Owners of small home pools want the floor kept clear of sand and leaves without a hose, a cable or a weekly hour with a pole. They need a cordless robotic pool cleaner for flat floors. It is put in by hand, works up and down by itself, turns back at walls, and is lifted out by one person and emptied without tools.

A brand sells it online, so it travels as a single parcel. Leaks, parts broken in transit and fiddly emptying are the returns it fears most. It works in chlorinated water and dries in the sun. Children may be near, so no finger may reach moving blades.

| Need | Target or limit |
|---|---|
| Yearly volume | 60,000 |
| Size, parked | at most 440 x 410 x 310 mm |
| Mass, dry | at most 6 kg |
| Floor cleaned per charge | at least 75 m² |
| Running time | 1.3 h |
| Full power | 50 W |
| Floor slope | up to 15 degrees |
| Sealing | IP68, 2 m deep |
| Dirt caught | grains above 0.2 mm |
| Room for dirt | at least 2 litres |
| Openings to blades | stop the 5.6 mm child's finger of IEC 61032 |
| Lift, full of water | 160 N on the grip |
| Battery, for parcel carriers | at most 100 Wh |
| Parcel | survives a 0.8 m drop in its carton |
| Cost | 65 euros to make, for a 200 euro shop price |

**Design reasoning**

**What the pool asks**

Three cases set the design. Under water the cleaner must be heavy enough to stay down, yet light enough to be pushed up 15 degrees. Lifted out full, it hangs on its grip with 160 N. Set down on two wheels in that state, it puts 80 N on each.

**One flow that cleans and drives**

1. **Jet drive, free wheels.** Driven wheels would grip better, but need traction motors, gears and more sealed shafts besides the pump. At 65 euros I let the pump's outflow push the body.
   - At 10 m³/h (2.78 kg/s), the water leaves at 1.2 m/s over the 54 mm mouth and 1.6 m/s between its guard bars. Taking 1.4 m/s, thrust is 3.9 N.
   - A flap turns the jet up 30 degrees, which presses the wheels down and leaves 3.4 N along the floor.
   - I estimate 9 N of weight in water. The slope takes 9 x sin 15° = 2.3 N.

2. **Two pumps, one running at a time.** One pump with a diverter would need an actuator and another sealed shaft. Two equal pumps back to back need no valve drive: suction shuts the idle nozzle's flap. The body repeats after half a turn, so both ends share tools.

3. **Slots and brush.** Two 18 x 140 mm slots are staggered 19 mm each way and sweep 178 mm together. At 16 m/min that is 2.8 m²/min, or 222 m² gross in 1.3 h, which allows for overlap. A 196 mm brush between them floats 3 mm over seams, so it doesn't lift the wheels.

**Turning back and wandering**

4. **A drag plate senses the wall.** A timer set for a 12 m crossing (45 s) would waste 30 s at the wall of a 4 m one. Bumper switches need moving bumpers and wiring through the seal. A 75 mm plate leans back in the passing water and comes upright when the cleaner stops. Its counterweight is a magnet, read by a magnetometer inside the sealed pod.

5. **Hand-set nozzles steer.** Each turns 40 degrees either way, which gives a side push of 3.9 x sin 30° x sin 40° = 1.3 N. A greased O-ring holds the setting with 0.5 N m; at full speed the jet's swirl is at most the motor's rated 0.08 N m.

**Keeping water out and heat moving**

6. **One pod holds everything electrical.** It is PC-ABS, with eight lid screws and a 2 mm cord squeezed to 1.55 mm. The two motor shafts are the only moving parts that pierce it, each through two lip seals. The power knob works a reed switch by magnet. All eight leads stay inside, so no cable crosses a joint.

7. **Battery.** Six 18650 cells give 11.1 V x 5.2 Ah = 58 Wh. Three would give 29 Wh, or 43 minutes at 40 W. Even 58 Wh lasts only 1.15 h at 50 W, so the controller slows the pump to a mean of 40 W.

8. **Pump.** The 555 motor gives 0.08 N m at 3,600 rpm, or 30 W. The water needs 10 m³/h x 0.025 bar = 7 W by my estimate of the losses. The propeller sits directly on the motor shaft, without gears.

9. **Aluminium end caps.** Of 50 W, 20 W becomes heat. A plastic cap would trap it. A die-cast sleeve 30 mm long holds the can in thermal paste, and pump water washes the cap's face. I estimate 1 W/K.

**Holding the dirt, and lifting it out**

10. **Tub and flat filter.** Water rises through the slots and a 180 micron mesh; dirt stays in the tub. Flaps over the slots fall shut when the pump stops. Four screened drains empty the water on lifting.

11. **Ballast.** Two steel bars, 30 x 150 x 8 mm, weigh 0.57 kg together and add 4.8 N in water. Without them only about 4 N would hold the wheels down. They lie dry under welded covers.

12. **Lift path.** The handle is a channel 14 mm deep. As a 140 mm beam loaded in the middle it sees 5,600 N mm, about 25 MPa. Two clips carry the tub, at most 80 N each; their raked lips draw the hooks in under load.

13. **Wheels.** Each 8 mm axle sits 11 mm deep in a chassis boss. With 80 N at the tyre's middle, 19 mm out, it sees 30 MPa. The thread below only retains it.

**How the pieces are made**

- Body shells, handle and nozzles: ASA, injection moulded, for sun and chlorinated water. At 60,000 a year moulding spreads the tool cost; shells need draft, and slides for side openings.
- Wheels: moulded PP with TPE tyres moulded on. Bushes: moulded acetal. Propellers: moulded PP-GF30.
- Inlet flaps: moulded PVC, because they must sink.
- Pod shell and lid: moulded PC-ABS. Intake cages, straps: moulded PC. Filter frame: ABS, moulded onto die-cut mesh.
- End caps: die-cast A380, with motor and seal seats milled in one set-up, then powder-coated.
- Axles: cold-headed stainless. Ballast: sawn bar, zinc-plated. Drain flaps and port cap: pressed silicone.
- Bought: motors, cells, seals, O-rings, magnets, plugs, brush and screws.

**Assembly and service**

1. Lay inlet flaps and ballast in the chassis and weld the ballast covers, whose ears close the flap hinges.
2. Fit suction frames, brush, drains and wheels.
3. Fit seals, motor and propeller to each end cap; slide both into the pod and screw on the cages.
4. Fit battery, cradle and board, plug in the leads, close the lid and test for leaks.
5. Fit handle, knob, flanks and swing plate to the cover.
6. Strap the pod into the cover; fit nozzles and stop screws.
7. Lay in the filter tray and press the cover down until both clips catch.

The owner opens the clips and lifts out the tray. Pod repairs need tools.

**Check against the brief**

| Target | Verdict |
|---|---|
| 60,000 a year | moulding, casting and heading suit it; cycle times and cavities to be worked out |
| Size | met: 397 x 365 x 276 mm against 440 x 410 x 310 mm, plate upright and flaps shut |
| Mass | to be tested; estimated at 5.4 kg |
| 75 m² | to be tested; depends on 16 m/min |
| 1.3 h | to be tested; 58 Wh / 40 W = 1.4 h |
| 50 W | met: 11.1 V x 4.5 A |
| 15 degrees | to be tested; 3.4 N against 2.3 N before drag |
| IP68, 2 m | to be tested |
| 0.2 mm | to be tested; 0.18 mm mesh, but the tray's rim has no gasket, and needs one if grains pass |
| 2 litres | met: over 3 litres under the filter |
| Child's finger | met as drawn: widest slots 5.2 mm against 5.6 mm; moulded bars to be tested with the probe pressed in |
| 160 N lift | handle about 25 MPa; whole path to be tested |
| 100 Wh | met: 58 Wh |
| Parcel drop | open: the carton isn't in the model yet; to be designed, then tested |
| Cost | not costed; free wheels, direct drive and shared end tools serve it, but quotes must be summed against 65 euros before release |

**Weak spots**

- The slots stop 67 mm short of an end wall and 93 mm short of a side wall. The buyer has yet to be asked about that strip; if it must be cleaned, brushes that sweep it toward the slots must be added.
- An open nozzle flap reaches about 37 mm beyond the tyres. At a wall it opens only about 16 degrees until the cleaner has pushed off. Turning back is untested; if it stalls there, the flap must be split into shorter ones.
- It cannot climb walls.
- The swing plate stands highest and is only 2.2 mm thick at its tip; the carton must keep loads off it.
- If the end caps' coating is damaged, pool water reaches the aluminium. This stays open: scratched caps and the 304 screws must be soaked in pool water before release, and get a tougher coating or 316 if they pit.

design.py (build123d, millimetres) builds the pieces and their assembly, and ends with product, the parts list, where each made piece names the folder of its shop programs. Its other words: bodies: what moves as one, the first standing still; joins: how the copies of a body hold; joints: a tree, each at 0 in the pose drawn; holds_by: the pair that keeps a setting, or hand, or load; stops: copies that meet at the end of a range; rolls: how it runs on the floor; cables: drawn only; order: each copy with the way it comes from, and how far; show: about six seconds of the product at work; along: threaded on before the wire is fixed; limbs: a latch, tab or flap that bends as part of its piece; yearly: how many are made in a year; spec: the ratings, loads, sizes and flows of such a product; drives: what moves each axis. Part 1 of 3:

FILE: design.py
"""Cordless jet-driven pool floor cleaner. X is the travel, Z up; the body is the same when turned half round."""

import functools
import math

from build123d import *


LENGTH, WIDTH, WHEEL_D = 397, 365, 128
AXLE_X, AXLE_Z = (LENGTH - WHEEL_D) / 2, WHEEL_D / 2
JET_Z = 126  # the line of both pumps and nozzles
COVER_T, WALL, SKIN, RIB = 3.5, 3, 2.5, 1.8  # cover; tub, flanks and pod; lesser mouldings; ribs at their tips
DRAFT, RIB_DRAFT = 1, 0.6
PILOT_29, CLEAR_29, BOSS_29 = 2.3, 3.3, 6.6  # for 2.9 thread-forming screws
PILOT_35, CLEAR_35, BOSS_35 = 2.8, 4, 7.6  # for 3.5 thread-forming screws
CORD, GROOVE_W, GROOVE_H = 2, 2.8, 1.55  # O-ring cord and its face groove

# Chassis
FLOOR_Z, RIM_Z = 10, 79
DECK_Z = FLOOR_Z + WALL  # the floor's inner face
ROLL_R = AXLE_Z - FLOOR_Z  # the ends are rolled about the axles
TUB_Y, BILGE_R, BLEND_R = 122, 16, 6  # half width at the floor; the round up from it; the blend into the drums
BUMPER_X, BUMPER_Z, BUMPER_CORNER_R, BUMPER_COVE_R, RIM_EDGE_R = 192, 57, 12, 4, 1.5
DRUM_Y, DRUM_LIP = 145, 1.5
DRUM_RIBS = (30, 90, 150, 210, 330)
AXLE_BOSS_D, AXLE_SEAT_Y, AXLE_SUNK, AXLE_PLAY = 15, 145.5, 11, 0.16  # the axle's full shank sits so deep in its boss
INSERT_HOLE, INSERT_L = 6.4, 9.5  # for an M5 heat-set insert, 7.1 over its knurls
GRIP_X, GRIP_Y, GRIP_Z, GRIP_EDGE_R = 30.5, 111, 44, 2  # finger recess
CATCH_X, CATCH_Y, CATCH_Z, CATCH_LAND, CATCH_RAKE = 27, 125.7, 38, 0.3, 40  # a lip close to the clip's leaf, and so raked that weight draws the clip in
CATCH_PAD_Y, RAMPS_X = 123.7, range(-24, 25, 12)  # ribs that rise 4 degrees from the rim to the lip, and open the clip as the cover goes down
LEDGE_Z, LEDGE_Y = 66, 121  # where the filter tray lies
END_RIB_X, SIDE_RIBS_X, END_RIBS_Y, TRAY_POST = 150, (-75, -45, 45, 75), (-90, -45, 0, 45, 90), (12, 24)
SLOT_X, SLOT_Y, SLOT_W, SLOT_L = 122, 19, 18, 140  # rear slot; the front one is staggered the other way
COLLAR_WALL, COLLAR_PLAY = 1.6, 0.2
CHIMNEY_W, CHIMNEY_L, CHIMNEY_WALL, CHIMNEY_Z = 28, 150, 2, 32
DOOR_X, DOOR_Z, PEG_D, FORK_Y, FORK_T = 104, 29.5, 4, 74.3, 3  # inlet flap's hinge
CHANNEL_W, CHANNEL_L, CHANNEL_H = 10.4, 207, 15.5  # for the brush
BALLAST_X, BALLAST_W, BALLAST_L, BALLAST_T = 77, 30, 150, 8
KERB_PLAY, KERB_W, KERB_H = 0.4, 1.2, 1.5  # round the ballast; it locates the cover for welding
DRAIN = [(15, -44, 4), (34, -30, 3), (32, -25, 2)]  # half of the window behind each wheel, from its axle
STEM_X, STEM_DROP, STEM_D = 12, 21.5, 3  # the drain flap's stems
DRUM_FLOOR_Y, DRUM_FLOOR_LEAN = 123.05, 1.4  # the drum's inner end at the axle

# Adapter, inlet flap, ballast cover, drain screen, brush
FRAME_X, FRAME_W, FRAME_L, FRAME_T, FRAME_R, SLOT_EDGE_R = -8.5, 47, 155, 2, 8, 1.5  # x from the slot's middle
BARB, COLLAR_H, BARBS_Y = 0.6, 9, (-35, 35)
DOOR_T, DOOR_TAIL, DOOR_LIP, DOOR_OPEN = 1.8, 4.5, 4.5, 50  # its weight would pass over the hinge at 75 degrees
LID_T, LID_FOOT = 2.2, 2.4  # ballast cover, and the flange that the horn welds
SCREEN = [(16, -46.5, 4), (37, -31, 3), (34, -23, 3), (22, -17, 3)]  # half outline, from the axle
SCREEN_T, SCREEN_SPIGOT, SCREEN_BARS_X = 2, 1.4, (-10, 10)
DRAIN_MESH = [(15.3, -45, 5), (35.2, -30.3, 4), (32.7, -24, 3)]  # half outline
SPINE_W, BRUSH_L, TUFTS, TUFT_D = 3.6, 196, 49, 3.4
SPINE_HEAD_W, SPINE_HEAD_Z, BRUSH_FLOAT = 5.8, 10, 3  # the brush rises over seams
TRAY_L, TRAY_W, TRAY_R, TRAY_RIM, TRAY_PITCH = 376.5, 241, 12, 10, 60
KEEL_X, KEEL_H, FIN_X = 135, 18, 52  # the tray's deep middle rib, and the fin on it
MESH_T, MESH_INSET, MESH_R = 0.3, 5, 7

# Wheel, along its own z from the inner face
WHEEL_W = 35.5
WHEEL_Y = WIDTH / 2 - WHEEL_W
RIM_R, RIM_LIP_R, WEB_Z = 58.5, 53.5, 31
POCKETS, SPOKE_HALF, POCKET_TIP_R, POCKET_CORNER_R, LOOP_T = 5, 4.6, 11, 7, 2.3
POCKET_BACK, POCKET_BACK_R = 0.42, 38  # the pockets narrow to this share, about this radius
HUB_D, HUB_L, CAP_BORE, CAP_D, CAP_T = 18, 22, 22, 24, 1.8
CAP_SKIRT, CAP_BEAD, CAP_BEAD_Z = 7, 0.35, 5  # a ring on the cap's skirt, in a groove of the hub
BUSH_D, BUSH_TAPER, BUSH_FLANGE_D, BUSH_FLANGE_T, BUSH_PLAY = 12, 0.24, 17, 1.3, 0.2
AXLE_D, AXLE_L, AXLE_HEAD_D, AXLE_HEAD_H, AXLE_KEY, AXLE_KEY_DEEP = 8, 24.2, 13, 5, 5, 3
AXLE_THREAD, AXLE_PITCH, AXLE_THREAD_L = 5, 0.8, 8.5
TYRE_W, SHOULDER_R = 34.5, 62
TREADS, TREAD_W, TREAD_DEEP, TREAD_FLANK, TREAD_EDGE_L, TREAD_MID_L = 56, 0.9, 1.2, 43, 12, 13  # width at the root; the flanks lean so that four slides free them
WHEEL_TURN = 58

# Top cover
TOP_Z, COVER_Z, COVER_X = 226, 75, 188.5
NOSE_X, NOSE_Z, NOSE_LEAN, NOSE_R = 116, 208, 22.5, 36  # a point of the end face, its lean, the round into the top
SIDE_Y, SIDE_Z, SIDE_LEAN = 63.5, 209, 15.6  # a point of the face that the flank lies on, and its lean
MOUTH_X, MOUTH_R, MOUTH_BORE_R = 148, 41, 34  # boss round the nozzle
TICKS, TICK_W, TICK_L = range(-40, 41, 10), 0.8, 5  # the nozzle's scale
STOP_X, STOP_Z = 151.5, 82.5  # nozzle's stop screw
FLANK_SCREWS = [(x * side, z) for x, z in ((58, 178), (48, 112)) for side in (-1, 1)]
VENTS = [(-70, -35), (70, -35)]  # let the air out as it sinks
HANDLE_X, HANDLE_FOOT, HANDLE_W, HANDLE_H, HANDLE_BAR = 70, 26, 26, 38, 14

# Flank with its clip, and side panel: (x, z) outlines and (-y, z) sections
SKIRT_X, SKIRT_Z, SKIRT_BACK_Y, FLANK_FOOT_Z = 70.5, 32, 123.8, 79.5
SKIRT = [(125.8, SKIRT_Z), (138, 58, 45), (140.5, 76, 3)]
RIDGE_Y, RIDGE_Z, RIDGE_LEAN = 140.5, 76, 21.3
FACET = ((116, -71, 208), (103, -109, 151), (74, -82, 226))  # the corner facet passes through these
ARCH_R, ARCH_FLARE_Y, ARCH_FLARE = 57, 118, 28
PANEL = [(52, 94, 6), (84, 145, 14), (58, 209, 8)]  # right half
BEVEL = [(63, 78, 14), (108, 150, 30), (72, 223.2, 22)]  # where the bevel round it meets the ridge
PANEL_DEEP, PANEL_T = 5, 2
PANEL_TABS, TAB_W, TAB_T = [(-42, 209), (42, 209), (-30, 94), (30, 94)], 10, 1.8
BROW, BROW_RIB_X = [(35, 207), (23, 217.5, 14)], 14  # the arch over the panel
NOTCHES = [((73, -85, 186), (116, -83, 188), 8), ((82, -94, 160), (125, -92, 163), 8), ((81, -106, 132), (126, -103, 144), 4)]  # ends and width of each keel
NOTCH_RISE, NOTCH_DROP = 42, 12  # lean of the upper and the lower side
SLIT_X, SLIT_W, SLIT_Z, SLIT_MOUTH = 29.7, 1.2, 59, 1.2
HOOK_PLAY, HOOK_LEAD = 0.6, 1  # room for the hook to swing out from under the catch; the chamfer at its foot
CLIP_T, CLIP_LIFT = 1.6, 9  # the clip's spring, and the angle that frees it

# Nozzle, along its own z from the flap's seat; its own +x points down
SEAT_X, NOZZLE_L, NOZZLE_R, NOZZLE_BORE_R = 177, 53, 33.7, 30.4
NOZZLE_RIM_R, NOZZLE_RIM_H, NOZZLE_RECESS_R, JET_R = 39, 5, 34.5, 27
FLUTES, FLUTE_W, FLUTE_R, FLUTE_L = 20, 5.5, 36.2, 28
SHORT_FLUTE_L, SHORT_FLUTES_TO = 21, 60  # underneath, within this angle, they end before the stop screw's pad
NOZZLE_SET = 40
PIN_X, PIN_Z, PIN_D, PIN_L, KNUCKLE_R, KNUCKLE_Y, FLAP_OPEN = 29, 4, 2, 35, 2.6, 13, 60
PIN_PLAY, PIN_KNURL_D, PIN_KNURL_L = 0.3, 2.08, 4  # the flap turns on the plain length; the knurl bites in one lug
FLAP_R, FLAP_T, FLAP_RIDGE_W, FLAP_RIDGE_H, HEEL_W, HEEL_L = 33.7, 2.4, 3, 1.3, 18, 5
GUARD_BARS, GUARD_PITCH, GUARD_T, GUARD_DEEP = 8, 6.6, 1.5, 5  # slots of 5.1 stop the 5.6 child's finger of IEC 61032

# Swing plate, about its pivot; its own y is the product's
SWING_Z, SWING_TILT, SWING_RANGE = 201, 20, 50
SWING_H, SWING_ROOT_T, SWING_TIP_T = 75, 5.6, 2.2
SWING_HUB_R, SWING_HUB_Y, SWING_POST_D = 7, (-104, -88), 8
SWING_OUTLINE = [(-104, 0), (-104, 9), (-107, 24), (-119, SWING_H, 1.5), (-112, SWING_H, 1), (-110, 72), (-88, 72, 2), (-87, 64), (-77, 64, 2), (-76, 56), (-70, 56, 2), (-70, 43, 1), (-88, 42), (-88, 0)]
SWING_RIBS, SWING_RIB_X = [(70, -89), (62, -78), (54, -71), (46, -71), (38, -89), (30, -89)], 5.7  # height and inner end of each; their reach from the middle
SWING_RIB_R, SWING_LINK_W, SWING_LINK_T = 4.5, 13, 2.5  # the ribs' outer ends; the strap from the hub to the magnet's cup
SWING_MAGNET_R, SWING_MAGNET_Y, SWING_MAGNET, GLUE_GAP = 19, -101, (10, 15), 0.15
BASE_Y, BASE_X, BASE_SCREW_Z, BASE_STOP_R, BASE_STOP_L = -77, 12.9, 213.3, (7.3, 13.6), 4
STAR_D, STAR_T = 14, 4

# Pod, about the middle of the jet line
POD_X, POD_R, POD_BORE_R, POD_FLANGE_R, POD_FLANGE_T, POD_BOSS_L = 88, 27, 24, 31, 3.6, 12
POD_BOLT_R, POD_LOBE_R, POD_RING_R = 35, 4.2, 27
BOX_X, BOX_Y, BOX_R, BOX_FOOT, BOX_TOP, BOX_FLANGE, BOX_FLANGE_T = 44, 52, 10, 17, 64, 8.5, 4
BOX_FLOOR = BOX_FOOT + WALL
LID_SCREWS = [(x * i, y * k) for x, y in ((BOX_X + 4.5, 36), (20, BOX_Y + 4.5)) for i in (-1, 1) for k in (-1, 1)]
LID_TOP, LID_BOSS_H = 84.5, 12
PORT, PORT_D, PORT_TOP, TETHER = (-14, 30), 17.5, 105, (-42, 30)
SOCKET_D, SOCKET_L, SOCKET_TAG_Y, SOCKET_TAG_L = 12, 14, 3, 4.5  # 5.5 x 2.5 barrel socket
LAMP, LAMP_D, LAMP_TOP, PIPE_D = (8, 30), 9, 100, 4.4
CAP_PLATE, CAP_WELL, NECK_R, NECK_END, NECK_HOLE = 4, 3, 8.5, 1.8, 6
SLEEVE_L, SLEEVE_BORE, SLEEVE_R, SLEEVE_DRAFT = 30, 36, 21.4, 1.4  # round the motor's can, with thermal paste in the gap
SEAL_D, SEAL_L, SEAL_TIGHT, SEAL_LEAD = 12, 4, 0.2, 0.9  # lip seal 5 x 12 x 4; its rubber case's oversize; the 30 degree cone before its seat
MOTOR_D, MOTOR_L, MOTOR_BOSS_D, MOTOR_BOSS_H, MOTOR_SCREW_Y, MOTOR_TAB_Y, MOTOR_TAB_L = 35.8, 57, 13, 4.5, 12.5, 11.8, 6  # 555 can
MOTOR_SCREW_L, SCREW_RING_BORE, SCREW_RING_DEEP = 6, 5.5, 0.75  # a ring of cord 1 seals under each screw's flange
SHAFT_D, STUB_D, STUB_FLATS, PROP_AT, PROP_L, SHAFT_TIP = 5, 4, 3, 34, 12, 7  # the stub has two flats and an M4 end
WASHER_D, WASHER_BORE, WASHER_T, NUT_AF, NUT_HEX_H, NUT_H = 9, 4.3, 0.8, 7, 3.2, 5  # ISO 7089 and ISO 10511, M4
PROP_D, PROP_HUB_D, PROP_PITCH, BLADES, BLADE_SWEEP, BLADE_T = 52.5, 11, 36, 3, 90, 2
CAGE_L, CAGE_R, CAGE_FLANGE_T = 46, 30, 3
DUCT_RING_D, DUCT_RING_Z, DUCT_GROOVE_R = 57, 41.5, 28.7  # the nozzle squeezes this ring by 0.35
CAGE_ROWS, CAGE_SLOT, CAGE_BAR, CAGE_FIRST, CAGE_SPAN = 4, 5.2, 1.6, 3.6, 15  # slots round the cage, between bars this far apart along y
STRAP_X, STRAP_W, STRAP_TOP, STRAP_SCREW_Y, STRAP_EAR_T = 66, 12, 80, 38, 3
CELL_D, CELL_L, PAD_T, PAD, PAD_R = 18.4, 69, 3, (44, 66), 3  # sleeved 18650 cells
PAD_SQUEEZED = 2
PACK_Z = BOX_FLOOR + PAD_SQUEEZED
CRADLE_Z, CRADLE_W, CRADLE_T, CRADLE_SCREW_Y, CRADLE_FOOT_Z = PACK_Z + 2 * CELL_D + PAD_SQUEEZED, 54, 2, 43, 30
BOARD, BOARD_R, BOARD_T, BOARD_Z = (60, 92), 4, 1.6, 69.5
BOARD_SCREWS = [(x, y) for x in (-22, 22) for y in (-27, 27)]
LID_KEY, BOARD_KEY, KEY_D, CRADLE_KEY_X = (0, BOX_Y + 5.2), (23, 0), 2.8, 6.5  # two pegs and a rib: lid, board and cradle fit one way round
PLUG_X, PLUG_Y, PLUG_L, PLUG_H, PLUG_POLES, PLUG_PEGS = 7, 11, 22, 5.2, 5, 11  # XT30 pairs: the pins' x, the poles' pitch, the pegs' pitch
MALE_PEG_X, FEMALE_PEG_X = 10, 5  # from the pins; the battery's header is male, the motors' are female
CHARGE_L, CHARGE_W, CHARGE_H, CHARGE_POLES = 20.5, 7.9, 8.5, 3.96  # the charger's JST VH pair
VANE_SENSOR, REED = (0, -42.5), (19, 40)
WIRE_D = 1.8

# Power knob
KNOB, KNOB_D, KNOB_H, KNOB_FIN_H, KNOB_STEM_D, KNOB_FLATS, KNOB_KEY_L, KNOB_OFF = (47, 43), 30, 8, 25, 10, 7.5, 5.2, 90
ARM_R, ARM_W, ARM_H, ARM_CUP_D, ARM_PEG_D, KNOB_MAGNET, KNOB_RING_R = 18, 8, 11, 11.8, 5, (8, 5), 6.5
ARM_STOP = 2 * math.degrees(math.asin((ARM_CUP_D + ARM_PEG_D) / 4 / ARM_R))  # pegs under the cover meet the magnet's cup


def tan(degrees):
    return math.tan(math.radians(degrees))


def polar(radius, degrees):
    return radius * math.cos(math.radians(degrees)), radius * math.sin(math.radians(degrees))


def outline(points, plane=Plane.XY, grow=0.0):
    """A face from corners (u, v) or (u, v, radius), moved outward by grow."""
    corners = [Vector(p[0], p[1]) for p in points]
    turning = math.copysign(1, sum(a.cross(b).Z for a, b in zip(corners, corners[1:] + corners[:1])))
    runs = []
    for k, corner in enumerate(corners):
        into, away = (corner - corners[k - 1]).normalized(), (corners[(k + 1) % len(corners)] - corner).normalized()
        sides = [Vector(way.Y, -way.X) * turning for way in (into, away)]
        corner += (sides[0] + sides[1]) * (grow / (1 + into.dot(away)))
        if len(points[k]) == 2:
            runs.append([corner])
            continue
        radius = max(points[k][2] + grow * math.copysign(1, into.cross(away).Z * turning), 0.3)
        half = math.acos(into.dot(away)) / 2
        crown = corner + (away - into).normalized() * (radius / math.cos(half) - radius)
        runs.append([corner - into * radius * math.tan(half), crown, corner + away * radius * math.tan(half)])
    edges = []
    for run, following in zip(runs, runs[1:] + runs[:1]):
        edges += [Edge.make_three_point_arc(*run)] if len(run) == 3 else []
        edges += [Edge.make_line(run[-1], following[0])] if (run[-1] - following[0]).length > 1e-6 else []
    return plane * Face(Wire(edges))


def box(u0, u1, v0, v1, radius=None):
    return [(u, v, radius) if radius else (u, v) for u, v in ((u0, v0), (u1, v0), (u1, v1), (u0, v1))]


def centred(width, length, radius=None, at=(0, 0)):
    return box(at[0] - width / 2, at[0] + width / 2, at[1] - length / 2, at[1] + length / 2, radius)


def mirrored(half):
    """The whole of an outline that is symmetric about its v axis."""
    return [*half, *((-p[0], *p[1:]) for p in reversed(half))]


def prism(points, start, end, draft=0.0, plane=Plane.XY, grow=0.0):
    """The outline drawn from start to end along the plane's normal, narrowing by the draft."""
    first = outline(points, plane.offset(start), grow)
    if not draft:
        return Solid.extrude(first, plane.z_dir * (end - start))
    last = outline(points, plane.offset(end), grow - abs(end - start) * tan(draft))
    return Solid.make_loft([first.outer_wire(), last.outer_wire()], ruled=True)


def rod(diameter, start, end, draft=0.0, at=(0, 0), plane=Plane.XY):
    """A round boss or pin from start to end along the plane's normal, narrowing by the draft."""
    foot = Plane(plane.from_local_coords((*at, start)), plane.x_dir, plane.z_dir * math.copysign(1, end - start))
    length = abs(end - start)
    return Solid.make_cone(diameter / 2, diameter / 2 - length * tan(draft), length, foot) if draft else Solid.make_cylinder(diameter / 2, length, foot)


def cored(diameter, mouth, end, at=(0, 0), plane=Plane.XY):
    """A moulded hole that narrows from its mouth, and has its diameter half way in."""
    return rod(diameter + abs(end - mouth) * tan(RIB_DRAFT), mouth, end, RIB_DRAFT, at, plane)


def section(points):
    """A half section (radius, z) to revolve about Z."""
    return outline(points, Plane.XZ)


def spun(points):
    return Solid.revolve(section(points), 360, Axis.Z)


def both(*shapes):
    """The shapes, and their twins half a turn about Z."""
    return [*shapes, *(shape.rotate(Axis.Z, 180) for shape in shapes)]


def round_z(shape, angles):
    return [shape.rotate(Axis.Z, angle) for angle in angles]


def spaced(count, first=0):
    return [first + 360 * k / count for k in range(count)]


def across(points, reach=300):
    """A (y, z) outline drawn right through along X."""
    return prism(points, -reach, reach, plane=Plane.YZ)


def along_y(points, reach=300):
    """An (x, z) outline drawn right through along Y."""
    return prism(points, -reach, reach, plane=Plane.XZ)


CUT, KEEP = dict(mode=Mode.SUBTRACT), dict(mode=Mode.INTERSECT)
AXLE_PLACES = [Location(Plane((x * AXLE_X, 0, AXLE_Z), (-y, 0, 0), (0, y, 0))) for y in (-1, 1) for x in (-1, 1)]  # z runs outward, y up


# ---------------------------------------------------------------- chassis


def tub_y(z):
    return TUB_Y + (z - FLOOR_Z) * tan(DRAFT)


def tub_length(inset, top):
    """The tub as it is seen from the side: rolled ends under a bumper band."""
    with BuildPart() as tub:
        add(along_y(mirrored([(AXLE_X + ROLL_R - inset, FLOOR_Z + inset, ROLL_R - inset), (AXLE_X + ROLL_R - inset, AXLE_Z + 2)]), TUB_Y + 4))
        grow = (top - RIM_Z) * tan(DRAFT) - inset
        band = prism(centred(2 * BUMPER_X, 2 * TUB_Y + 8, BUMPER_CORNER_R), top, BUMPER_Z + inset, DRAFT, grow=grow)
        band = band.fillet(2.5 - inset / 2, band.edges().group_by(Axis.Z)[0])
        add(band if inset else band.fillet(RIM_EDGE_R, band.edges().group_by(Axis.Z)[-1]))
    return tub.part


def bumper_cove():
    """The blend from the rear roll up into the band, which follows the band round its corners."""
    half = TUB_Y + 4 - BUMPER_CORNER_R
    profile = [(4, BUMPER_Z - 11), (5, BUMPER_Z - 11), (8.2, BUMPER_Z - 0.8, BUMPER_COVE_R), (10.3, BUMPER_Z + 0.4), (4, BUMPER_Z + 0.4)]
    with BuildPart() as cove:
        add(prism(profile, -half, half, plane=Plane.XZ))
        corner = Solid.revolve(section(profile), 50, Axis.Z).translate((0, half, 0))
        add([corner, corner.mirror(Plane.XZ)])
    return cove.part.translate((BUMPER_X - BUMPER_CORNER_R, 0, 0))


def finger_recess(grow):
    return both(prism(box(-GRIP_X, GRIP_X, GRIP_Y, GRIP_Y + 30, 4), FLOOR_Z - 2, GRIP_Z + grow, DRAFT, grow=grow))


def catch_z(y):
    return CATCH_Z + (CATCH_Y - y) * tan(CATCH_RAKE)


def catch_front():
    """The catch and its pad as they are seen from the side."""
    return along_y(mirrored([(CATCH_X - (RIM_Z - CATCH_Z + 1) * tan(DRAFT), CATCH_Z), (CATCH_X, RIM_Z + 1)]))


def catch():
    """The far clip's lip, on a pad that leans in toward the rim, under five ramps."""
    crest, rim, back = CATCH_Y + CATCH_LAND, tub_y(RIM_Z), TUB_Y - 1
    nose = [(back, CATCH_Z), (crest, CATCH_Z), (crest, CATCH_Z + 1)]
    with BuildPart() as ramps:
        add([prism(box(x - RIB / 2, x + RIB / 2, back, crest + 1), RIM_Z, CATCH_Z, -RIB_DRAFT) for x in RAMPS_X])
        add(across([*nose, (rim + 0.3, RIM_Z), (back, RIM_Z)]), **KEEP)
    with BuildPart() as lip:
        add(across([*nose, (CATCH_PAD_Y, GRIP_Z), (rim + 0.1, RIM_Z), (back, RIM_Z)]))
        add(catch_front(), **KEEP)
        add(ramps.solids())
    return lip.part


def kerb(grow):
    """The plan of the room for a ballast bar."""
    return centred(BALLAST_W + 2 * (KERB_PLAY + grow), BALLAST_L + 2 * (KERB_PLAY + grow), 0.5 + grow)


def end_ribs():
    """Gussets that rise from the floor to the ledge."""
    with BuildPart() as ribs:
        add([prism(box(AXLE_X - 3, BUMPER_X, y - RIB / 2, y + RIB / 2), LEDGE_Z, FLOOR_Z, -RIB_DRAFT) for y in END_RIBS_Y])
        add(along_y([(AXLE_X - 2, FLOOR_Z), (LENGTH, FLOOR_Z), (LENGTH, LEDGE_Z + 1), (END_RIB_X, LEDGE_Z + 1)]), **KEEP)
    return ribs.solids()


@functools.cache
def chassis_room():
    """What the tub encloses, less its walls, chimneys, forks and ribs."""
    top = AXLE_Z + ROLL_R + 8
    upper = [(tub_y(LEDGE_Z) - WALL - 0.3, LEDGE_Z), (LEDGE_Y, LEDGE_Z), (LEDGE_Y + (top - LEDGE_Z) * tan(DRAFT), top)]
    low = TUB_Y - WALL - 0.1
    with BuildPart() as wells:
        add([rod(2 * (ROLL_R - WALL), -DRUM_Y, DRUM_Y, at=(x, AXLE_Z), plane=Plane.XZ) for x in (-AXLE_X, AXLE_X)])
        add(across(mirrored([(low, FLOOR_Z), *upper])), **KEEP)
    with BuildPart() as room:
        add(tub_length(WALL, top))
        bilge = low + (upper[0][0] - low) * WALL / (LEDGE_Z - FLOOR_Z)
        add(across(mirrored([(bilge, DECK_Z, BILGE_R - WALL), *upper])), **KEEP)
        add(wells.part)
        add(finger_recess(WALL), **CUT)
        # brush channel
        add(prism(centred(CHANNEL_W, CHANNEL_L, 1), FLOOR_Z + CHANNEL_H + SKIN, FLOOR_Z, -DRAFT, grow=SKIN - 0.3), **CUT)
        # ribs that carry the filter tray, and the cover on it
        for x in SIDE_RIBS_X:
            add(both(prism(box(x - RIB / 2, x + RIB / 2, LEDGE_Y - 7, DRUM_Y), LEDGE_Z, FLOOR_Z, -RIB_DRAFT)), **CUT)
        add(both(*end_ribs()), **CUT)
        add([prism(plan, LEDGE_Z, FLOOR_Z + CHANNEL_H + 1, -RIB_DRAFT) for plan in (centred(TRAY_POST[0], RIB), centred(RIB, TRAY_POST[1]))], **CUT)
        # chimneys over the slots, with forks for the inlet flaps, and the ballast's kerbs
        slot = (SLOT_X, SLOT_Y)
        add(both(prism(centred(CHIMNEY_W, CHIMNEY_L, 2.5, slot), CHIMNEY_Z, FLOOR_Z, -RIB_DRAFT)), **CUT)
        add(both(prism(centred(CHIMNEY_W, CHIMNEY_L, 2.5, slot), CHIMNEY_Z + 1, DECK_Z, RIB_DRAFT, grow=-CHIMNEY_WALL)))
        for side in (-1, 1):
            fork = (DOOR_X, SLOT_Y + side * (FORK_Y + FORK_T / 2))
            add(both(prism(box(DOOR_X - 4.6, SLOT_X - CHIMNEY_W / 2 + 1.5, fork[1] - FORK_T / 2, fork[1] + FORK_T / 2), CHIMNEY_Z, FLOOR_Z, -RIB_DRAFT)), **CUT)
            notch = [(DOOR_X + u * (PEG_D / 2 + 0.2), z, *r) for u, z, *r in ((-1, DOOR_Z - PEG_D / 2 - 0.2, PEG_D / 2 + 0.2), (1, DOOR_Z - PEG_D / 2 - 0.2, PEG_D / 2 + 0.2), (1, CHIMNEY_Z + 1), (-1, CHIMNEY_Z + 1))]
            add(both(prism(notch, -fork[1] - FORK_T, -fork[1] + FORK_T, plane=Plane.XZ)))
        add(both(prism(kerb(KERB_W), -1, KERB_H, DRAFT).translate((BALLAST_X, SLOT_Y, DECK_Z))), **CUT)
        add(both(prism(kerb(0), 0, KERB_H + 1, -DRAFT).translate((BALLAST_X, SLOT_Y, DECK_Z))))
    return room.part


DRUM_FLOOR = Plane((0, 0, DRUM_FLOOR_Y), (1, 0, 0), (0, -tan(DRUM_FLOOR_LEAN), 1))


@functools.cache
def drum_hollow():
    """What is cored out of a drum from the wheel's side, along the axle's z."""
    with BuildPart() as hollow:
        add(rod(2 * (ROLL_R - WALL) + 0.8, AXLE_SEAT_Y + 1, TUB_Y - 3, DRAFT))
        split(bisect_by=DRUM_FLOOR, keep=Keep.TOP)
        add(rod(AXLE_BOSS_D, AXLE_SEAT_Y + 2, TUB_Y - 3, -DRAFT), **CUT)
        add(round_z(prism(box(3, ROLL_R, -RIB / 2, RIB / 2), DRUM_Y - 2, TUB_Y - 3, -RIB_DRAFT), DRUM_RIBS), **CUT)
    return hollow.part


INSERT_Y = AXLE_SEAT_Y - AXLE_SUNK


def drum_holes():
    """The axle's bore with the insert's hole under it, the drain and the holes for its flap's stems."""
    bore, hole = (AXLE_D + AXLE_PLAY) / 2, INSERT_HOLE / 2
    return [spun([(0, AXLE_SEAT_Y + 1), (bore + 1.4, AXLE_SEAT_Y + 1), (bore, AXLE_SEAT_Y - 0.4), (bore, INSERT_Y), (hole, INSERT_Y), (hole, INSERT_Y - INSERT_L), (hole - 0.3, DRUM_FLOOR_Y), (0, DRUM_FLOOR_Y)]),
            prism(mirrored(DRAIN), DRUM_FLOOR_Y, TUB_Y - WALL - 1, DRAFT),
            *(rod(STEM_D, DRUM_FLOOR_Y + 2, TUB_Y - WALL - 1, at=(x, -STEM_DROP)) for x in (-STEM_X, STEM_X))]


def floor_openings():
    return both(prism(centred(SLOT_W, SLOT_L, 1, (SLOT_X, SLOT_Y)), FLOOR_Z - 1, DECK_Z + 0.5, grow=COLLAR_WALL + COLLAR_PLAY),
                prism(box(-3.5, 3.5, CHANNEL_L / 2 - 4.2, CHANNEL_L / 2 - 0.2), FLOOR_Z, FLOOR_Z + CHANNEL_H + SKIN + 0.5))


def where_drum_meets_side(edge):
    on_drum = lambda p: abs(math.hypot(abs(p.X) - AXLE_X, p.Z - AXLE_Z) - ROLL_R) < 0.01 and abs(p.X) < AXLE_X + 0.01 and TUB_Y - BILGE_R - 1 < abs(p.Y) < TUB_Y + 2 and p.Z < RIM_Z + 0.01
    return edge.geom_type != GeomType.LINE and all(on_drum(edge @ u) for u in (0, 0.5, 1))


def where_recess_meets_bilge(edge):
    on_bilge = lambda p: abs(p.X) < GRIP_X + 1 and GRIP_Y - 1 < abs(p.Y) and p.Z < FLOOR_Z + BILGE_R + 1
    return all(on_bilge(edge @ u) for u in (0, 0.5, 1)) and (edge.length < 2 * GRIP_X - 4 or edge.center().Z < DECK_Z)


def make_chassis():
    drum = spun([(0, TUB_Y - BILGE_R - 6), (ROLL_R, TUB_Y - BILGE_R - 6), (ROLL_R, DRUM_Y - 9, 20), (ROLL_R + DRUM_LIP, DRUM_Y - 2, 3), (ROLL_R + DRUM_LIP, DRUM_Y, 1), (0, DRUM_Y)])
    with BuildPart() as chassis:
        add(tub_length(0, RIM_Z))
        add(across(mirrored([(TUB_Y, FLOOR_Z, BILGE_R), (tub_y(RIM_Z + 1), RIM_Z + 1)])), **KEEP)
        add(AXLE_PLACES[1] * drum)
        fillet(chassis.edges().filter_by(where_drum_meets_side), BLEND_R)
        add(bumper_cove())
        for plane in (Plane.YZ, Plane.XZ):
            split(bisect_by=plane, keep=Keep.TOP)
            mirror(about=plane)
        add([place * rod(AXLE_BOSS_D, AXLE_SEAT_Y, DRUM_Y - 1) for place in AXLE_PLACES])
        add(both(catch()))
        with BuildPart(**CUT):
            add(finger_recess(0))
            add(both(across([(GRIP_Y, catch_z(GRIP_Y)), (CATCH_Y, CATCH_Z), (CATCH_Y + 2, CATCH_Z), (CATCH_Y + 2, catch_z(GRIP_Y))])), **CUT)
        fillet(chassis.edges().filter_by(where_recess_meets_bilge), GRIP_EDGE_R)
        add(prism(centred(CHANNEL_W, CHANNEL_L, 1), FLOOR_Z - 1, FLOOR_Z + CHANNEL_H, RIB_DRAFT), **CUT)
        add(chassis_room(), **CUT)
        add([place * drum_hollow() for place in AXLE_PLACES], **CUT)
        add([place * hole for place in AXLE_PLACES for hole in drum_holes()], **CUT)
        add(floor_openings(), **CUT)
    return chassis.part


def adapter_barbs():
    edge = SLOT_W / 2 + COLLAR_WALL
    barb = [(edge - 1, WALL + 0.1), (edge + COLLAR_PLAY + BARB, WALL + 0.1), (edge + COLLAR_PLAY + BARB, WALL + 0.7), (edge - 0.2, WALL + 4), (edge - 1, WALL + 4)]
    return both(*(prism(barb, y - 6, y + 6, plane=Plane.XZ) for y in BARBS_Y))


def make_suction_adapter():
    """Frame round a slot; z = 0 lies on the chassis' underside."""
    slot = centred(SLOT_W, SLOT_L, 1)
    with BuildPart() as adapter:
        extrude(outline(centred(FRAME_W, FRAME_L, FRAME_R, (FRAME_X, 0))), FRAME_T, dir=(0, 0, -1))
        fillet(adapter.edges().group_by(Axis.Z)[0], 1.2)
        add(prism(slot, 0, COLLAR_H, RIB_DRAFT, grow=COLLAR_WALL))
        add(adapter_barbs())
        add(prism(slot, -FRAME_T, COLLAR_H + 1, RIB_DRAFT), **CUT)
        fillet(adapter.faces().sort_by(Axis.Z)[0].inner_wires()[0].edges(), SLOT_EDGE_R)
    return adapter.part


def make_inlet_flap():
    """Ribbed door about its hinge; three heels stop it against the chimney. PVC is heavier than water, so it falls shut."""
    seat, reach, half = CHIMNEY_Z - DOOR_Z, SLOT_X + CHIMNEY_W / 2 - DOOR_X, FORK_Y - 0.6
    chimney = Plane((reach - CHIMNEY_W, 0, seat), z_dir=(1, 0, -tan(RIB_DRAFT)))
    with BuildPart() as heel:
        add(prism(box(-DOOR_TAIL, 1, -1.2, 1.2), seat, -8, RIB_DRAFT))
        split(bisect_by=Plane(Rot(0, DOOR_OPEN, 0) * chimney.location), keep=Keep.BOTTOM)
    with BuildPart() as flap:
        add(prism(box(-DOOR_TAIL - 0.3, reach, -half, half, 1), seat, seat + DOOR_T + 2, DRAFT))
        first, cell_x, cell_y = -DOOR_TAIL - 0.3, (reach + DOOR_TAIL + 0.3 - DOOR_LIP) / 2, (2 * half - RIB) / 4
        for x in (0, 1):
            for y in range(4):
                cell = box(first + RIB + x * cell_x, first + (x + 1) * cell_x, RIB - half + y * cell_y, (y + 1) * cell_y - half, 1)
                add(prism(cell, seat + DOOR_T + 2, seat + DOOR_T, 3), **CUT)
        with GridLocations(0, 50, 1, 3):
            add(heel.part)
        add(prism(box(-0.9, 0.9, 1 - half, half - 1), 0, seat))
        for side in (-1, 1):
            add(prism(centred(4.4, 2, at=(0, side * (half - 1.05))), seat, -2.2, DRAFT))
            add(rod(PEG_D, side * (half - 1), side * (FORK_Y + FORK_T + 1), plane=Plane.XZ))
    return flap.part


def make_ballast():
    """Flat bar."""
    with BuildPart() as ballast:
        Box(BALLAST_W, BALLAST_L, BALLAST_T, align=(Align.CENTER, Align.CENTER, Align.MIN))
    return ballast.part


LID_INSIDE = KERB_W + 0.15  # from the bar's room
LID_EDGE = BALLAST_W / 2 + KERB_PLAY + LID_INSIDE + LID_T + LID_FOOT


def under_ears():
    ear_z = CHIMNEY_Z - DECK_Z
    return along_y([(LID_EDGE, 0), (2 * BALLAST_W, 0), (2 * BALLAST_W, ear_z), (LID_EDGE + ear_z * tan(RIB_DRAFT), ear_z)])


def make_ballast_cover():
    """Welded to the floor all round, it seals the bar in; its two ears shut the inlet flap's forks."""
    ear_z, tip = CHIMNEY_Z - DECK_Z, DOOR_X - BALLAST_X + 3.5
    with BuildPart() as cover:
        add(prism(kerb(LID_INSIDE + LID_T), 0, BALLAST_T + LID_T, DRAFT))
        fillet(cover.edges().group_by(Axis.Z)[-1], 1)
        add(prism(kerb(LID_INSIDE + LID_T + LID_FOOT), 0, LID_T, DRAFT))  # the ridge under it melts away
        with BuildPart(mode=Mode.PRIVATE) as ear:
            add(prism(box(LID_EDGE - 9, tip, 0.2 - FORK_T / 2, FORK_T / 2 - 0.2), ear_z + 2.5, 0, -RIB_DRAFT))
            add(under_ears(), **CUT)
        with GridLocations(0, 2 * FORK_Y + FORK_T, 1, 2):
            add(ear.part)
        add(prism(kerb(LID_INSIDE), 0, BALLAST_T, DRAFT), **CUT)
    return cover.part


def make_drain_mesh():
    """The filter's cloth; the weave is one sheet."""
    with BuildPart() as mesh:
        extrude(outline(mirrored(DRAIN_MESH)), MESH_T)
    return mesh.part


def make_drain_screen():
    """Frame round the drain's cloth, welded to the drum's floor at z = 0; a spigot locates it in the window."""
    with BuildPart() as screen:
        add(prism(mirrored(SCREEN), SCREEN_T, 0, DRAFT))
        add(prism(mirrored(DRAIN), 0, -SCREEN_SPIGOT, DRAFT, grow=-0.15))
        add(prism(mirrored(DRAIN), SCREEN_T, -SCREEN_SPIGOT, -DRAFT, grow=-0.15 - SCREEN_SPIGOT), **CUT)
        add([prism(box(x - RIB / 2, x + RIB / 2, DRAIN[0][1], DRAIN[-1][1]), SCREEN_T, 0, DRAFT) for x in SCREEN_BARS_X])
        add([rod(STEM_D, 0, SCREEN_T, at=(x, -STEM_DROP)) for x in (-STEM_X, STEM_X)], **CUT)
        add(make_drain_mesh().translate((0, 0, SCREEN_T - MESH_T)), **CUT)
    return screen.part


def make_drain_flap():
    """Lies on its screen at z = 0, hung from two stems; suction shuts it."""
    grip = SCREEN_T + 3.35
    with BuildPart() as flap:
        extrude(outline(mirrored(SCREEN), grow=-0.2), 1.2)
        with Locations((-STEM_X, -STEM_DROP), (STEM_X, -STEM_DROP)):
            add(spun([(0, 0), (STEM_D / 2, 0), (STEM_D / 2, -grip), (STEM_D / 2 + BARB, -grip), (0.8, -grip - 3.5), (0, -grip - 3.5)]))
    return flap.part


def brush_hook():
    """A (y, z) outline that starts up its outer face."""
    half, hook_z = CHANNEL_L / 2 - 0.4, CHANNEL_H + SKIN + 0.1
    return [(half, 0), (half + hook_z * tan(RIB_DRAFT), hook_z), (half + 0.2 + BARB, hook_z), (half + 0.2 + BARB, hook_z + 0.6), (half - 0.4, hook_z + 3.5), (half - 1.1, hook_z + 3.5), (half - 1.4, 0)]


def make_brush_holder():
    """Frame flush with the floor at z = 0, with a hook at each end; the brush drops in from above, and floats in it."""
    hook = brush_hook()
    with BuildPart() as holder:
        add(prism(centred(CHANNEL_W - 0.4, 2 * hook[0][0], 1), 0, 2))
        add(prism(centred(CHANNEL_W - 0.4, BRUSH_L + 3.6, 1), 0, CHANNEL_H, RIB_DRAFT))
        with BuildPart(mode=Mode.PRIVATE) as arm:
            add(across(hook))
            add(prism(centred(6, 2 * CHANNEL_L), 0, 2 * CHANNEL_H, RIB_DRAFT), **KEEP)
        add(both(arm.part))
        add(prism(centred(SPINE_W, BRUSH_L), 0, CHANNEL_H, -RIB_DRAFT, grow=0.25), **CUT)
        add(prism(centred(SPINE_HEAD_W, BRUSH_L), SPINE_HEAD_Z, CHANNEL_H, -RIB_DRAFT, grow=0.4), **CUT)
    return holder.part


def make_strip_brush():
    """Tufts on a T-shaped back; each tuft is one cone."""
    pitch = BRUSH_L / TUFTS
    with BuildPart() as brush:
        add(prism(centred(SPINE_W, BRUSH_L), 0, SPINE_HEAD_Z))
        add(prism(centred(SPINE_HEAD_W, BRUSH_L), SPINE_HEAD_Z, CHANNEL_H - BRUSH_FLOAT))
        with GridLocations(0, pitch, 1, TUFTS):
            add(rod(TUFT_D, -FLOOR_Z, 0, 2.5))
    return brush.part


# ---------------------------------------------------------------- wheels


@functools.cache
def pocket(grow):
    """One of the wheel's rounded three-cornered openings, about +x."""
    apex = SPOKE_HALF / polar(1, 180 / POCKETS)[1]
    far = polar(2 * RIM_R, 180 / POCKETS + 1.5)
    with BuildSketch() as opening:
        add(outline([(apex, 0, POCKET_TIP_R), (apex + far[0], -far[1]), (apex + far[0], far[1])], grow=grow))
        add(Face(Wire.make_circle(RIM_LIP_R + 0.5 + grow)).rotate(Axis.Z, 180), **KEEP)
        fillet(opening.vertices().group_by(Axis.X)[-1], POCKET_CORNER_R + grow)
    return opening.face().outer_wire()


def funnel(grow, back):
    """A pocket from the web down to the wheel's back."""
    small = pocket(grow).translate((-POCKET_BACK_R, 0, 0)).scale(back, about=(0, 0, 0)).translate((POCKET_BACK_R, 0, 0))
    return Solid.make_loft([small, pocket(grow).translate((0, 0, WEB_Z))], ruled=True)


def loop(low, high):
    return Solid.make_loft([pocket(low).translate((0, 0, WEB_Z)), pocket(high).translate((0, 0, WHEEL_W - 0.5))], ruled=True)


def wheel_pockets():
    return round_z(funnel(-LOOP_T, POCKET_BACK), spaced(POCKETS, 180 / POCKETS))


def cap_bead(grow):
    """About the hub cap's shoulder."""
    crest = CAP_BORE / 2 + CAP_BEAD + grow
    return spun([(crest - 0.7, -CAP_BEAD_Z - 1.9 - 5 * grow), (crest, -CAP_BEAD_Z - 0.4 - 5 * grow), (crest, 5 * grow - CAP_BEAD_Z), (crest - 0.7, 5 * grow - CAP_BEAD_Z)])


def make_wheel():
    face, under, bore, places = WHEEL_W - 0.5, WEB_Z - SKIN, CAP_BORE / 2, spaced(POCKETS, 180 / POCKETS)
    with BuildPart() as wheel:
        revolve(section([(BUSH_D / 2, 0), (HUB_D / 2 - 0.3, 0), (HUB_D / 2, HUB_L - SKIN), (bore + SKIN - 0.1, HUB_L - SKIN), (bore + SKIN + 0.1, under), (RIM_R - WALL - 0.3, under), (RIM_R - WALL, 0), (RIM_R, 0), (RIM_R - 0.4, face - 1), (RIM_R - 1.4, face),
                         (RIM_LIP_R, face), (RIM_LIP_R - 0.4, WEB_Z), (bore + SKIN + 0.7, WEB_Z), (bore + SKIN + 0.4, WHEEL_W - CAP_T), (bore + 0.05, WHEEL_W - CAP_T), (bore - 0.1, HUB_L), (BUSH_D / 2 - BUSH_TAPER, HUB_L)]), Axis.Z)
        add(round_z(funnel(0, POCKET_BACK + 0.09), places))
        add(round_z(loop(0, -0.3), places))
        add(wheel_pockets(), **CUT)
        add(cap_bead(0.03).translate((0, 0, WHEEL_W - CAP_T)), **CUT)
        add(round_z(loop(-LOOP_T, 0.3 - LOOP_T), places), **CUT)
    return wheel.part


def tread_groove(stations):
    """A V groove under the tyre's crown, through its (radius, z) points."""
    vee = lambda r: [(r - TREAD_DEEP + rise, side * (TREAD_W / 2 + rise * tan(TREAD_FLANK))) for side in (-1, 1) for rise in (0, TREAD_DEEP + 0.3)[::-side]]
    return Solid.make_loft([outline(vee(r), Plane.XY.offset(z)).outer_wire() for r, z in stations], ruled=True)


def make_tyre():
    """Crowned band moulded onto the wheel, with staggered grooves."""
    top, middle = WHEEL_D / 2, TYRE_W / 2
    half = [(SHOULDER_R, 0), (SHOULDER_R + 1, 2.5), (top - 0.15, 10)]
    flipped = lambda points: [(r, TYRE_W - z) for r, z in reversed(points)]
    edge = [(SHOULDER_R - 0.2, -0.5), half[1], (top, TREAD_EDGE_L)]
    with BuildPart() as tyre:
        revolve(section([(RIM_R, 0), *half, (top, middle), *flipped(half), (RIM_R - 0.9, TYRE_W), (RIM_R - 0.4, TYRE_W - 0.5)]), Axis.Z)
        rows = [(edge, 90), (flipped(edge), 90), ([(top, middle - TREAD_MID_L / 2), (top, middle + TREAD_MID_L / 2)], 270)]
        add([groove for stations, phase in rows for groove in round_z(tread_groove(stations), spaced(TREADS, phase / TREADS))], **CUT)
    return tyre.part


def make_wheel_bush():
    """Flanged plain bearing, in the wheel's own z."""
    bore, seat, end = (AXLE_D + BUSH_PLAY) / 2, BUSH_D / 2 + 0.04, HUB_L + 0.4
    with BuildPart() as bush:
        revolve(section([(bore + 0.4, -BUSH_FLANGE_T), (BUSH_FLANGE_D / 2, -BUSH_FLANGE_T), (BUSH_FLANGE_D / 2, 0), (seat, 0), (seat - BUSH_TAPER, end - 0.6), (seat - 0.6, end),
                         (bore + BUSH_TAPER / 2, end), (bore, HUB_L / 2), (bore + BUSH_TAPER / 2, 0.3 - BUSH_FLANGE_T)]), Axis.Z)
    return bush.part


def axle_profile(thread_r):
    tip, top, r, head = -AXLE_SUNK - AXLE_THREAD_L, AXLE_L + AXLE_HEAD_H, AXLE_D / 2, AXLE_HEAD_D / 2
    return [(0, tip), (thread_r - 0.5, tip), (thread_r, tip + 0.5), (thread_r, -AXLE_SUNK), (r - 0.3, -AXLE_SUNK), (r, 0.5 - AXLE_SUNK), (r, AXLE_L), (head, AXLE_L), (head, top - 0.6), (head - 0.6, top), (0, top)]


def make_axle():
    """Stub axle; z = 0 is the mouth of its boss, which takes the bending, while the thread only holds it in."""
    with BuildPart() as axle:
        revolve(section(axle_profile(AXLE_THREAD / 2)), Axis.Z)
        with BuildSketch(Plane.XY.offset(AXLE_L + AXLE_HEAD_H)):
            RegularPolygon(AXLE_KEY / 2, 6, major_radius=False)
        extrude(amount=-AXLE_KEY_DEEP, **CUT)
    return axle.part


def make_hub_cap():
    """Its shoulder lies on z = 0."""
    bore = CAP_BORE / 2
    with BuildPart() as cap:
        revolve(section([(0, 0), (bore - 1.6, 0), (bore - 1.5, -CAP_SKIRT), (bore - 0.25, -CAP_SKIRT), (bore - 0.07, -CAP_BEAD_Z), (bore + 0.02, 0), (CAP_D / 2, 0), (CAP_D / 2, CAP_T, 0.8), (0, CAP_T)]), Axis.Z)
        add(cap_bead(0))
    return cap.part


# ---------------------------------------------------------------- filter tray


MESH_PLAN = centred(TRAY_L - 2 * MESH_INSET, TRAY_W - 2 * MESH_INSET, MESH_R)

def make_filter_frame():
    """Rim and ribs over the mesh; z = 0 lies on the chassis' ledge, and the cover's deck shuts on the rim.

    Under suction the fin on its keel bears on the pod; it is also the grip that lifts the tray out.
    """
    fin, high, plan = JET_Z - POD_R - LEDGE_Z - 0.3, COVER_Z - LEDGE_Z, centred(TRAY_L, TRAY_W, TRAY_R)
    with BuildPart() as frame:
        add(prism(plan, 0, high, DRAFT))
        add(prism(plan, high, SKIN, DRAFT, grow=-SKIN), **CUT)
        add(prism(plan, 0, SKIN, grow=-TRAY_RIM), **CUT)
        with GridLocations(TRAY_PITCH, 0, 5, 1):
            add(prism(centred(SKIN, TRAY_W - 2), MESH_T, high - 1, DRAFT))
        with GridLocations(0, 2 * TRAY_PITCH, 1, 2):
            add(prism(centred(TRAY_L - 2, SKIN), MESH_T, high - 1, DRAFT))
        with BuildPart():
            add(prism(centred(TRAY_L - 2, WALL), MESH_T, fin + 1, DRAFT))
            add(along_y(mirrored([(TRAY_L / 2, 0), (TRAY_L / 2, high - 1), (KEEL_X + 15, high - 1, 8), (KEEL_X, KEEL_H, 8), (FIN_X + 18, KEEL_H, 8), (FIN_X, fin, 8)])), **KEEP)
        add(make_filter_mesh(), **CUT)
    return frame.part


def make_filter_mesh():
    """Woven polyester, 180 microns; the weave is one sheet."""
    with BuildPart() as mesh:
        extrude(outline(MESH_PLAN), MESH_T)
    return mesh.part


# ---------------------------------------------------------------- top cover and flanks


def nose_x(z):
    return NOSE_X + (NOSE_Z - z) * tan(NOSE_LEAN)


def side_y(z, out=0.0):
    """How far from the middle the cover's side lies, or a face that stands out from it."""
    return SIDE_Y + (SIDE_Z - z) * tan(SIDE_LEAN) + out


def side_plane(out, origin_z=0):
    """Parallel to the cover's near side, with its normal outward."""
    return Plane((0, -side_y(SIDE_Z, out), SIDE_Z - origin_z), (1, 0, 0), (0, -1, tan(SIDE_LEAN)))


def hump_outline(foot):
    return mirrored([(nose_x(foot), foot), (nose_x(TOP_Z), TOP_Z, NOSE_R)])


def hump(inset, foot):
    with BuildPart() as solid:
        add(prism(hump_outline(foot), -DRUM_Y, DRUM_Y, plane=Plane.XZ, grow=-inset))
        add(prism(mirrored([(side_y(foot), foot), (side_y(TOP_Z + 9), TOP_Z + 9)]), -LENGTH, LENGTH, plane=Plane.YZ, grow=-inset), **KEEP)
    return solid.part


JET = Plane((0, 0, JET_Z), (0, 0, -1), (1, 0, 0))  # z runs out of the rear nozzle, x down
POST_Z = JET_Z + STRAP_TOP
UNDER_TOP = TOP_Z - COVER_T


@functools.cache
def cover_room():
    """What the cover encloses, less its bosses and ribs."""
    with BuildPart() as bulge:
        add(rod(2 * (MOUTH_R - COVER_T), NOSE_X, MOUTH_X, plane=JET))
        split(bisect_by=Plane((MOUTH_X - COVER_T, 0, JET_Z), z_dir=(1, 0, tan(RIB_DRAFT))), keep=Keep.BOTTOM)
    with BuildPart() as scoop:
        add(rod(2 * MOUTH_R + 0.6, MOUTH_X - COVER_T - 2, COVER_X, -DRAFT, plane=JET))
        split(bisect_by=Plane((MOUTH_X - COVER_T, 0, JET_Z), z_dir=(1, 0, tan(RIB_DRAFT))), keep=Keep.TOP)
        add(rod(8.4, STOP_Z, JET_Z - MOUTH_BORE_R - 1, -DRAFT, (STOP_X, 0)))
    with BuildPart() as room:
        add(hump(COVER_T, COVER_Z - 2 * COVER_T))
        add(both(bulge.part))
        add(both(scoop.part), **CUT)
        for side in (-1, 1):
            add(both(rod(BOSS_35, POST_Z, TOP_Z, -DRAFT, (STRAP_X, side * STRAP_SCREW_Y))), **CUT)
            add(both(cored(PILOT_35, POST_Z - 1, UNDER_TOP, (STRAP_X, side * STRAP_SCREW_Y))))
            add(prism(centred(RIB, 50, at=(side * 28, -15)), JET_Z + LID_TOP, TOP_Z, -RIB_DRAFT), **CUT)  # these bear on the pod's lid
        for x, z in [*FLANK_SCREWS, (0, BASE_SCREW_Z)]:
            inner = side_y(z) - 10.5
            add(both(prism(centred(6, 30, 2, (x, -inner - 15)), z - 3.4, min(z + 40, TOP_Z), -RIB_DRAFT)), **CUT)
        for angle in (180 - ARM_STOP, 180 + KNOB_OFF + ARM_STOP):  # the knob's stops
            x, y = polar(ARM_R, angle)
            add(rod(ARM_PEG_D, UNDER_TOP - 3, TOP_Z, at=(KNOB[0] + x, KNOB[1] + y)), **CUT)
    return room.part


def nozzle_opening():
    """The scoop round the rear nozzle and its bore; a pad at the foot takes the stop screw."""
    with BuildPart() as opening:
        add(rod(2 * (MOUTH_R - COVER_T) + 0.6, MOUTH_X, COVER_X + 5, -DRAFT, plane=JET))
        add(prism(centred(12, 7.4, at=(MOUTH_R - 2, 0)), MOUTH_X - 1, STOP_X + 3.7, DRAFT, JET), **CUT)
        add(rod(2 * MOUTH_BORE_R, MOUTH_X - COVER_T - 1, COVER_X + 5, -RIB_DRAFT, plane=JET))
    return opening.part


def cover_side_holes():
    """Pilot holes, and slots that core out the bosses above them."""
    places = [*FLANK_SCREWS, (0, BASE_SCREW_Z)]
    pilots = [cored(PILOT_29, side_y(z) + 2, side_y(z) - 9, (x, z), Plane.XZ) for x, z in places]
    slots = [prism(box(x - 1.4, x + 1.4, z + 3.2, min(z + 22, UNDER_TOP - 1), 1), side_y(z), side_y(z) - 8.5, DRAFT, Plane.XZ) for x, z in places]
    return both(*pilots, *slots)


def stop_screw_holes():
    return both(rod(4, STOP_Z - 1, STOP_Z + 6, at=(STOP_X, 0)), rod(3.3, STOP_Z + 6, JET_Z - MOUTH_BORE_R + 1, at=(STOP_X, 0)))


def make_top_cover():
    with BuildPart() as cover:
        add(prism(centred(2 * COVER_X, 2 * LEDGE_Y - 0.4, 8), COVER_Z, COVER_Z + COVER_T, DRAFT))  # deck inside the tub's rim
        add(hump(0, COVER_Z + 1))
        add(both(spun([(0, NOSE_X), (MOUTH_R, NOSE_X), (MOUTH_R, MOUTH_X, 1.2), (0, MOUTH_X)]).moved(Location(JET))))
        add(cover_room(), **CUT)
        add(both(nozzle_opening()), **CUT)
        tick = prism(box(-MOUTH_R - 1, 0.5 - MOUTH_R, -TICK_W / 2, TICK_W / 2), MOUTH_X - TICK_L, MOUTH_X + 1)
        add(both(*(mark.moved(Location(JET)) for mark in round_z(tick, TICKS))), **CUT)
        # holes for the fittings
        add([*cover_side_holes(), *stop_screw_holes()], **CUT)
        holes = [(PORT, PORT_D + 0.6), (LAMP, LAMP_D + 0.6), (KNOB, KNOB_STEM_D + 0.4), (TETHER, STEM_D), *((at, 2.5) for at in VENTS), *(((x, 0), CLEAR_35) for x in (-HANDLE_X, HANDLE_X))]
        add([rod(d, UNDER_TOP - 0.5, TOP_Z + 1, at=at) for at, d in holes], **CUT)
    return cover.part


RIDGE = Plane((0, -RIDGE_Y, RIDGE_Z), (1, 0, 0), (0, -1, tan(RIDGE_LEAN)))


def laid_on(points, plane, grow=0.0):
    """An (x, z) outline, seen along Y, laid on a leaning plane."""
    return outline([(x, (z - plane.origin.Z) / plane.y_dir.Z, *r) for x, z, *r in points], plane, grow).outer_wire()


def leaning(points, start, end, draft=0.0, grow=0.0):
    """An (x, z) outline drawn along Y between two faces that stand out from the cover's side."""
    return Solid.make_loft([laid_on(points, side_plane(start), grow), laid_on(points, side_plane(end), grow - abs(end - start) * tan(draft))], ruled=True)


def recess(inset):
    """The bevelled hollow that the side panel lies in."""
    inner, outer = side_plane(SKIN + PANEL_DEEP - 0.8 * inset), Plane(RIDGE.origin + (0, 0.8 * inset - 0.3, 0), RIDGE.x_dir, RIDGE.z_dir)
    rings = [laid_on(mirrored(PANEL), inner, 0.8 + 0.8 * inset), laid_on(mirrored(BEVEL), outer, 0.8 * inset)]
    return Solid.make_loft([*rings, rings[1].translate((0, -20, 0))], ruled=True)


def panel_pocket(grow):
    """The panel's own pocket, and the brow over it."""
    brow = mirrored([(BROW[0][0] + 3, BROW[0][1] - 3), *BROW[1:]])
    return [leaning(points, SKIN - 2 * grow, 45, -DRAFT, grow) for points in (mirrored(PANEL), brow)]


def notch(start, end, width, inset):
    """A groove across the ridge, with a flat keel and two leaning sides."""
    start, end = Vector(start) + (0, inset, 0), Vector(end) + (0, inset, 0)
    way = (end - start).normalized()
    plane = Plane(start, Vector(0, -1, 0) - way * -way.Y, way)
    up = math.copysign(1, plane.y_dir.Z)
    top, foot = width / 2 + inset * tan(45 - NOTCH_RISE / 2), width / 2 + inset * tan(45 - NOTCH_DROP / 2)
    return prism([(0, -up * foot), (0, up * top), (20, up * (top + 20 * tan(NOTCH_RISE))), (20, -up * (foot + 20 * tan(NOTCH_DROP)))], -12, (end - start).length + 12, plane=plane)


def flank_front(inset):
    """Skirt and ridge as they are seen from the end."""
    top, (foot_y, _), (belly_y, belly_z, _) = TOP_Z + 12, *SKIRT[:2]
    foot = (foot_y - 8 * (belly_y - foot_y) / (belly_z - SKIRT_Z), SKIRT_Z - 8)
    points = [(40, foot[1]), foot, *SKIRT[1:], (RIDGE_Y - (top - RIDGE_Z) * tan(RIDGE_LEAN), top), (40, top)]
    return prism([(-y, *rest) for y, *rest in points], -LENGTH, LENGTH, plane=Plane.YZ, grow=-inset)


@functools.cache
def flank_body(inset):
    """The near flank as one solid; with an inset, the room inside it."""
    a, b, c = map(Vector, FACET)
    facet = Plane(a, z_dir=(c - a).cross(b - a)).offset(-inset)
    plan = mirrored([(SKIRT_X, SKIRT_Z, 3), (SKIRT_X + 1, AXLE_Z - 12), (AXLE_X, AXLE_Z), (nose_x(AXLE_Z + 30), AXLE_Z + 30), (nose_x(TOP_Z), TOP_Z, NOSE_R)])
    arch = spun([(0, 40), (ARCH_R - 1 + inset, 40), (ARCH_R + inset, ARCH_FLARE_Y - inset / 4), (ARCH_R + inset + 32 * tan(ARCH_FLARE), ARCH_FLARE_Y + 32 - inset / 4), (0, ARCH_FLARE_Y + 32)])
    with BuildPart() as body:
        add(prism(plan, side_y(TOP_Z) - 6, WIDTH / 2, RIB_DRAFT, Plane.XZ, -inset))
        add(flank_front(inset), **KEEP)
        split(bisect_by=facet, keep=Keep.BOTTOM)
        split(bisect_by=Plane((-facet.origin.X, facet.origin.Y, facet.origin.Z), z_dir=(-facet.z_dir.X, facet.z_dir.Y, facet.z_dir.Z)), keep=Keep.BOTTOM)
        add([place * arch for place in AXLE_PLACES[:2]], **CUT)
        add(recess(inset), **CUT)
        add(panel_pocket(inset), **CUT)
        grooves = [notch(*sizes, inset) for sizes in NOTCHES]
        add([*grooves, *(groove.mirror(Plane.YZ) for groove in grooves)], **CUT)
    return body.part


def behind_flank():
    """The cover's side, and the tub's below it."""
    return across([(0, 0), (-SKIRT_BACK_Y, 0), (-SKIRT_BACK_Y, FLANK_FOOT_Z - 0.4), (-side_y(FLANK_FOOT_Z), FLANK_FOOT_Z), (-side_y(TOP_Z + 40), TOP_Z + 40), (0, TOP_Z + 40)])


def screw_seat_y(z):
    return side_y(z, SKIN + 0.2)


def tab_windows():
    """From behind, through the pocket's wall, for the panel's tabs."""
    return [leaning(centred(TAB_W + 1, 5, at=(x, z + math.copysign(1, z - PANEL[1][1]))), -1, SKIN + TAB_T + 0.2) for x, z in PANEL_TABS]


def hook_notch():
    """The hook's tip and valley (y, z), under the chassis' catch."""
    return [(-y, catch_z(y) - HOOK_PLAY) for y in (SKIRT_BACK_Y, CATCH_Y + 0.2)]


def clip_slit(x):
    """Round at its end, and chamfered at its mouth."""
    half = [(SLIT_W / 2 + 2 * SLIT_MOUTH, SKIRT_Z - 0.4), (SLIT_W / 2, SKIRT_Z + 2), (SLIT_W / 2, SLIT_Z, SLIT_W / 2 - 0.05)]
    return prism(mirrored(half), SKIRT_BACK_Y - 1, WIDTH / 2, -RIB_DRAFT, Plane.XZ).translate((x, 0, 0))
